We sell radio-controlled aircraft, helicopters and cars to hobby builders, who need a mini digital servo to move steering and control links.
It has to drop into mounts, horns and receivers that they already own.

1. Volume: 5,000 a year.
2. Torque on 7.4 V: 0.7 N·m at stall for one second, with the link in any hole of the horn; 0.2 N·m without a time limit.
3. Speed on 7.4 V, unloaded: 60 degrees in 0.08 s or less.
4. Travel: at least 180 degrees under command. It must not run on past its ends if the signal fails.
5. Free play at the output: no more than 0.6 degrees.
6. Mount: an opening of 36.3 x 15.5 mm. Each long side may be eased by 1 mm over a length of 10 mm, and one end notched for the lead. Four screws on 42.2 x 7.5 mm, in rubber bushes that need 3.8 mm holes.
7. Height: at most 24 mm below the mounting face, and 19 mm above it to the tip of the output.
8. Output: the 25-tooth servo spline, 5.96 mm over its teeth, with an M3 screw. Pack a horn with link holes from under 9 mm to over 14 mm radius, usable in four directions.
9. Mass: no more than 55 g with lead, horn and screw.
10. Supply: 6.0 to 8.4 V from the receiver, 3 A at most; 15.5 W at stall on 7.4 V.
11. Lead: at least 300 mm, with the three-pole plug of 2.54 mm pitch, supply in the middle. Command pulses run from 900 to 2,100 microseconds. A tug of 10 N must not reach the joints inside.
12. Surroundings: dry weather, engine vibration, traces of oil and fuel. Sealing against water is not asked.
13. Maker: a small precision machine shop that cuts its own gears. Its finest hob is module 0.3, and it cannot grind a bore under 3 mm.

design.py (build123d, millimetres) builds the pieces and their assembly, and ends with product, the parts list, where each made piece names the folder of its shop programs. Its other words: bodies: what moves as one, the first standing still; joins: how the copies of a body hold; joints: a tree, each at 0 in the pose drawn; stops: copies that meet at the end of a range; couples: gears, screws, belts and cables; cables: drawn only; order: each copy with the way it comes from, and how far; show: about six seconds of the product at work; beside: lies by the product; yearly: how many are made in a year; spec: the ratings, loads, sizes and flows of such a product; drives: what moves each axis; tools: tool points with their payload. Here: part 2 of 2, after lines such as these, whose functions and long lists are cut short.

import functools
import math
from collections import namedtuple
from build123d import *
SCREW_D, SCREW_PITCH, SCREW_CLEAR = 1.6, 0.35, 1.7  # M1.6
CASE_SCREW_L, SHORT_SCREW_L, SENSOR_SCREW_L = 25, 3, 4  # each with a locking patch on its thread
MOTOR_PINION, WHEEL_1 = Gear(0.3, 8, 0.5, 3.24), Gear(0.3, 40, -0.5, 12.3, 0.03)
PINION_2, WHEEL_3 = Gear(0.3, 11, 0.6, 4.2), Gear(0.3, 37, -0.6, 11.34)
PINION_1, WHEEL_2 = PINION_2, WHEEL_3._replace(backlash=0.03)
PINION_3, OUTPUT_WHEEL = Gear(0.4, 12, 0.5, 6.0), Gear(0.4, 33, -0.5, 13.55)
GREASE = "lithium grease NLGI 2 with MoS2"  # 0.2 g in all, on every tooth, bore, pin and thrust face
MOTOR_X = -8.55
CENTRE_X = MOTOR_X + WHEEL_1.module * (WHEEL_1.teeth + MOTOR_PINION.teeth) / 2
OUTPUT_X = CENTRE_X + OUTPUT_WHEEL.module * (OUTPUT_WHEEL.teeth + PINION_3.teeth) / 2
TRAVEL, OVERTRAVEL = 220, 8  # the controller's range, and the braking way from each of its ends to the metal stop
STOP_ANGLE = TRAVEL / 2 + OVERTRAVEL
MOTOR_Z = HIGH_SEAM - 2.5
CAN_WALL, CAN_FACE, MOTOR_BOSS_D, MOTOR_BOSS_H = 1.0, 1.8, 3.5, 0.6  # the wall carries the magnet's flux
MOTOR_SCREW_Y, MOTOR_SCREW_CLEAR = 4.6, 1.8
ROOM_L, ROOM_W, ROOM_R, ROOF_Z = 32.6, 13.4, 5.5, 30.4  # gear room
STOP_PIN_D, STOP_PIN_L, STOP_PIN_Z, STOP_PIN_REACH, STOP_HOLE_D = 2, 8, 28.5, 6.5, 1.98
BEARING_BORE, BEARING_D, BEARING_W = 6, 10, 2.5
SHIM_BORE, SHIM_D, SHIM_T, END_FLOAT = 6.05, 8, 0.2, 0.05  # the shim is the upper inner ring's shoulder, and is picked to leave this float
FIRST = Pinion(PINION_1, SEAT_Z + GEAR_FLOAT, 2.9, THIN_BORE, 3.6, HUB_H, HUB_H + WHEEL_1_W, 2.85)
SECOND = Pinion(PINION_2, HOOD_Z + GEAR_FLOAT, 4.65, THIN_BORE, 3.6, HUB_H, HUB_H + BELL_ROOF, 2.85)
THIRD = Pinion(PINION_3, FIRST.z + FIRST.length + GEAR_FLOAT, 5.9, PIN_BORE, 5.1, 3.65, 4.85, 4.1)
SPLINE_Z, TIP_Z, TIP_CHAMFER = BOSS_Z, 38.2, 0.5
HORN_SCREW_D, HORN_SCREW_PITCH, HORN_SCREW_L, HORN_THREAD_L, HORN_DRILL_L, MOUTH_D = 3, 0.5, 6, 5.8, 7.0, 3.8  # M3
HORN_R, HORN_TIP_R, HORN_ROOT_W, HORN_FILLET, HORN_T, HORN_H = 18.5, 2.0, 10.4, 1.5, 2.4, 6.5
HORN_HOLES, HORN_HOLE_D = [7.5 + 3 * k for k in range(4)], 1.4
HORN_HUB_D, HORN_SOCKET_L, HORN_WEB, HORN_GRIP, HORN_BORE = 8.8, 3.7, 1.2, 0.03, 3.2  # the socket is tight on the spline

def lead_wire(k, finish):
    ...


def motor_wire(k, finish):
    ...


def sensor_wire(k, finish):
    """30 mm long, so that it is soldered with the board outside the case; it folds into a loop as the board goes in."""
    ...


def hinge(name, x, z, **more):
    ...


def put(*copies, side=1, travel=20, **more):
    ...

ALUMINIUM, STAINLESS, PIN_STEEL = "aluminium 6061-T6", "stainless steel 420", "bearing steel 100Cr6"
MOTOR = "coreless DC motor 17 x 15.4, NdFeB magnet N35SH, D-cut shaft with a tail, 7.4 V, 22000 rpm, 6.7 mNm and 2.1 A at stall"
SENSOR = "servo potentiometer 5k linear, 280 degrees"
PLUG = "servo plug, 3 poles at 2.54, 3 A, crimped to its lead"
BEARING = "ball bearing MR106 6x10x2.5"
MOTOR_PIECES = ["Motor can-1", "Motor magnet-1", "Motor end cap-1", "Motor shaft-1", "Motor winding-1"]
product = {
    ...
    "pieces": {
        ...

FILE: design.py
        "Middle case": {"folder": "middle_case", "material": ALUMINIUM, "finish": "#b8232d anodised aluminium"},
        "Bottom cap": {"folder": "bottom_cap", "material": ALUMINIUM, "finish": "#1b1b1f anodised aluminium"},
        "Motor pinion": {"folder": "motor_pinion", "material": "brass C360", "finish": "brass"},
        "First wheel": {"folder": "wheel_1", "material": STAINLESS, "finish": "stainless steel"},
        "First pinion": {"folder": "pinion_1", "material": STAINLESS, "finish": "stainless steel"},
        "Second wheel": {"folder": "wheel_2", "material": STAINLESS, "finish": "stainless steel"},
        "Second pinion": {"folder": "pinion_2", "material": STAINLESS, "finish": "stainless steel"},
        "Third wheel": {"folder": "wheel_3", "material": STAINLESS, "finish": "stainless steel"},
        "Third pinion": {"folder": "pinion_3", "material": STAINLESS, "finish": "stainless steel"},
        "Output gear": {"folder": "output_gear", "material": STAINLESS, "finish": "stainless steel"},
        "Centre pin": {"folder": "centre_pin", "material": PIN_STEEL, "finish": "steel"},
        "Short pin": {"folder": "short_pin", "material": PIN_STEEL, "finish": "steel"},
        "Control board": {"folder": "control_board", "material": "FR4", "finish": "green plastic"},
        "Board pad": {"folder": "board_pad", "material": "foam", "finish": "dark grey foam"},
        "Grommet": {"folder": "grommet", "material": "rubber NBR", "finish": "black rubber"},
        "Horn": {"folder": "horn", "material": "acetal (POM)", "finish": "black plastic"},
        "Motor can": {"bought": MOTOR, "material": "steel", "finish": "nickel", "grams": 8.7,
                      "threads": [{"male": False, "d": SCREW_D, "pitch": SCREW_PITCH, "from": [0, y, 0], "to": [0, y, -CAN_FACE]} for y in (-MOTOR_SCREW_Y, MOTOR_SCREW_Y)]},
        "Motor magnet": {"bought": MOTOR, "material": "steel", "finish": "dark grey paint", "grams": 3.8},
        "Motor end cap": {"bought": MOTOR, "material": "PBT-GF30", "finish": "black plastic", "grams": 0.5},
        "Motor shaft": {"bought": MOTOR, "material": "steel", "finish": "steel", "grams": 0.1},
        "Motor winding": {"bought": MOTOR, "material": "copper", "finish": "copper", "grams": 1.9},
        "Potentiometer body": {"bought": SENSOR, "material": "PBT-GF30", "finish": "black plastic", "grams": 0.6},
        "Potentiometer shaft": {"bought": SENSOR, "material": "acetal (POM)", "finish": "white plastic", "grams": 0.2},
        "Upper bearing outer ring": {"bought": BEARING, "material": PIN_STEEL, "finish": "steel", "grams": 0.4},
        "Upper bearing inner ring": {"bought": BEARING, "material": PIN_STEEL, "finish": "steel", "grams": 0.2},
        "Lower bearing outer ring": {"bought": BEARING, "material": PIN_STEEL, "finish": "steel", "grams": 0.4},
        "Lower bearing inner ring": {"bought": BEARING, "material": PIN_STEEL, "finish": "steel", "grams": 0.2},
        "Shim": {"bought": f"bearing shim washer {BEARING_BORE}x{SHIM_D}x{SHIM_T}, from a set of 0.1 to 0.3", "material": "stainless spring steel 301", "finish": "steel"},
        "Stop pin": {"bought": f"hardened and ground dowel pin ISO 8734 {STOP_PIN_D}x{STOP_PIN_L}, 60 HRC", "material": PIN_STEEL, "finish": "steel"},
        "Case screw": {"bought": f"long servo case screw M{SCREW_D}x{CASE_SCREW_L}, cross-recessed pan head", "material": "steel", "finish": "nickel", "grams": 0.4,
                       "threads": [{"male": True, "d": SCREW_D, "pitch": SCREW_PITCH, "from": [0, 0, 8 - CASE_SCREW_L], "to": [0, 0, -CASE_SCREW_L]}]},
        "Short screw": {"bought": f"ISO7045 M{SCREW_D}x{SHORT_SCREW_L}"},
        "Sensor screw": {"bought": f"ISO7045 M{SCREW_D}x{SENSOR_SCREW_L}"},
        "Horn screw": {"bought": f"ISO7045 M{HORN_SCREW_D}x{HORN_SCREW_L}", "finish": "blackened steel"},
        "Plug housing": {"bought": PLUG, "material": "PA6", "finish": "black plastic", "grams": 0.2},
        "Plug contact": {"bought": PLUG, "material": "brass C260", "finish": "gold", "grams": 0.1},
    },
    "bodies": {
        "case": ["Middle case-1"],
        "output": ["Output gear-1", "Stop pin-1", "Shim-1", "Upper bearing inner ring-1", "Lower bearing outer ring-1", "Potentiometer shaft-1"],
        "third gear": ["Third pinion-1", "Third wheel-1"],
        "second gear": ["Second pinion-1", "Second wheel-1"],
        "first gear": ["First pinion-1", "First wheel-1"],
        "rotor": ["Motor shaft-1", "Motor winding-1", "Motor pinion-1"],
    },
    "joins": [
        ["Motor pinion-1", "Motor shaft-1", "press"],
        ["First wheel-1", "First pinion-1", "press"],
        ["Second wheel-1", "Second pinion-1", "press"],
        ["Third wheel-1", "Third pinion-1", "press"],
        ["Stop pin-1", "Output gear-1", "press"],
        ["Lower bearing outer ring-1", "Output gear-1", "press"],
        ["Upper bearing outer ring-1", "Top cap-1", "press"],
        ["Centre pin-1", "Middle case-1", "press"],
        ["Short pin-1", "Middle case-1", "press"],
        ["Potentiometer shaft-1", "Output gear-1", "press"],  # a light push fit on the flats, which comes apart by hand
        ["Board pad-1", "Bottom cap-1", "glue"],
    ],
    "joints": [
        hinge("output", OUTPUT_X, ROOF_Z, range=[-TRAVEL / 2, TRAVEL / 2]),
        hinge("third gear", CENTRE_X, THIRD.z),
        hinge("second gear", MOTOR_X, SECOND.z),
        hinge("first gear", CENTRE_X, FIRST.z),
        hinge("rotor", MOTOR_X, MOTOR_Z),
    ],
    "stops": [{"joint": "output", "at": end, "between": ["Stop pin-1", "Top cap-1"]} for end in (-STOP_ANGLE, STOP_ANGLE)],
    "couples": [
        {"follows": "third gear", "drive": "output", "ratio": -OUTPUT_WHEEL.teeth / PINION_3.teeth, "between": ["Third pinion-1", "Output gear-1"]},
        {"follows": "second gear", "drive": "third gear", "ratio": -WHEEL_3.teeth / PINION_2.teeth, "between": ["Second pinion-1", "Third wheel-1"]},
        {"follows": "first gear", "drive": "second gear", "ratio": -WHEEL_2.teeth / PINION_1.teeth, "between": ["First pinion-1", "Second wheel-1"]},
        {"follows": "rotor", "drive": "first gear", "ratio": -WHEEL_1.teeth / MOTOR_PINION.teeth, "between": ["Motor pinion-1", "First wheel-1"]},
    ],
    # Greased, at a friction of 0.1: 6.7 mNm x 155.6 x 0.75 = 0.78 N m at stall, which is rated as 0.7, and a third of it for good.
    # 22000 rpm / 155.6 = 848 degrees a second, or 0.071 s for 60 degrees
    "drives": [{"joint": "output", "by": ["Motor can-1", "Motor shaft-1"], "rated": 0.23, "peak": 0.7, "speed": 848, "brake": False}],
    # Servos are sold by their stall pull, here at the outer hole of the horn once it is fitted; the point is given on the spline's gear
    "tools": [{"on": "Output gear-1", "at": [OUTPUT_X + HORN_HOLES[-1], 0, TIP_Z - HORN_SOCKET_L + HORN_H], "payload_kg": 4.3}],
    # Rails: 6.0 to 8.4 V, 3 A peak, from the receiver by the red and brown wires to J1; 3.3 V, 10 mA, from the regulator U2.
    # Motor: 2.1 A at stall, from the H-bridge Q1 to Q4 by two wires on J2.
    # Current: the shunt R8 in the return feeds the comparator of U1, which chops the bridge at 3 A when the motor reverses,
    # and at 0.7 A (1.7 W in the winding) once a stall has lasted a second.
    # Potentiometer: across 3.3 V, its wiper to the converter of U1, by three wires on RV1: black ground, white wiper, red 3.3 V.
    # Command: pulses on the orange wire to the timer of U1. There is no brake, fan or stop button.
    # The program of U1 (position loop, dead time, ends of travel, these two current limits) is not among the files
    # All eight wires are soldered with the board lying outside the case, and it comes out again with only the bottom cap off.
    "cables": [
        lead_wire(-1, "#46241f plastic"), lead_wire(0, "#c8202c plastic"), lead_wire(1, "#e67a22 plastic"),
        motor_wire(0, "black plastic"), motor_wire(1, "red plastic"),
        sensor_wire(0, "red plastic"), sensor_wire(1, "white plastic"), sensor_wire(2, "black plastic"),
    ],
    "order": [
        # After its press each gear's bore is lapped until a plug gauge of PIN_BORE passes, which takes out what hardening and press have moved
        {"group": "gear one", "steps": [{"put": ["First pinion-1"]}, put("First wheel-1", side=-1)]},
        {"group": "gear two", "steps": [{"put": ["Second wheel-1"]}, put("Second pinion-1")]},
        {"group": "gear three", "steps": [{"put": ["Third pinion-1"]}, put("Third wheel-1")]},
        # The anvil stands under the shaft's tail, so that the pinion's press passes through the shaft alone
        {"group": "motor", "steps": [{"put": MOTOR_PIECES}, put("Motor pinion-1")]},
        {"group": "output shaft", "steps": [{"put": ["Output gear-1"]}, {"put": ["Stop pin-1"], "from": [1, 0, 0], "travel": 12},
                                            put("Lower bearing outer ring-1", "Lower bearing inner ring-1", side=-1)]},
        {"group": "top", "steps": [{"put": ["Top cap-1"]}, put("Upper bearing outer ring-1", "Upper bearing inner ring-1", side=-1)]},
        {"group": "bottom", "steps": [{"put": ["Bottom cap-1"]}, put("Board pad-1")]},
        {"put": ["Middle case-1"]},
        {"put": ["@gear one"], "path": [[-0.25, 0, 0], [0, 0, 0.85], [0, 16, 0]], "grease": GREASE},
        put("Centre pin-1", "Short pin-1", grease=GREASE),
        put("@motor", side=-1, travel=25),  # gripped through both windows, and clocked by the notch in its rim; the first gear still turns freely
        put("Short screw-1", "Short screw-2"),
        put("@gear two", grease=GREASE),
        put("@output shaft", grease=GREASE),
        put("@gear three", grease=GREASE),
        put("Shim-1"),
        put("@top"),  # it finds the spline, then the lips, then the pins
        # With the case upside down on its top cap and the spline at neutral, the sensor is pushed in against the deck
        put("Potentiometer body-1", "Potentiometer shaft-1", side=-1, travel=25),
        put("Sensor screw-1", side=-1),
        put("Control board-1", side=-1),
        put("Grommet-1", side=-1),  # threaded and glued on the lead before that is soldered, and brought in with board and plug
        {"put": ["Plug housing-1", "Plug contact-1", "Plug contact-2", "Plug contact-3"], "from": [0, 1, 0], "travel": 20},
        put("@bottom", side=-1),
        put(*[f"Case screw-{k}" for k in (1, 2, 3, 4)], side=-1, travel=30),
        put("Horn-1", "Horn screw-1"),
    ],
    "beside": ["Horn-1", "Horn screw-1"],  # packed loose, and fitted when the servo is built in
    "show": [{"move": {"output": angle}, "seconds": seconds} for angle, seconds in ((60, 0.8), (-60, 1.0), (TRAVEL / 2, 1.3), (-TRAVEL / 2, 1.8), (0, 1.1))],
    "spec": {
        "grams": 52 + 2,
        "volts": 7.4,
        "watts": 15.5,
        "loads": [{"joint": "output", "newton_metres": 0.7}],
    },
}
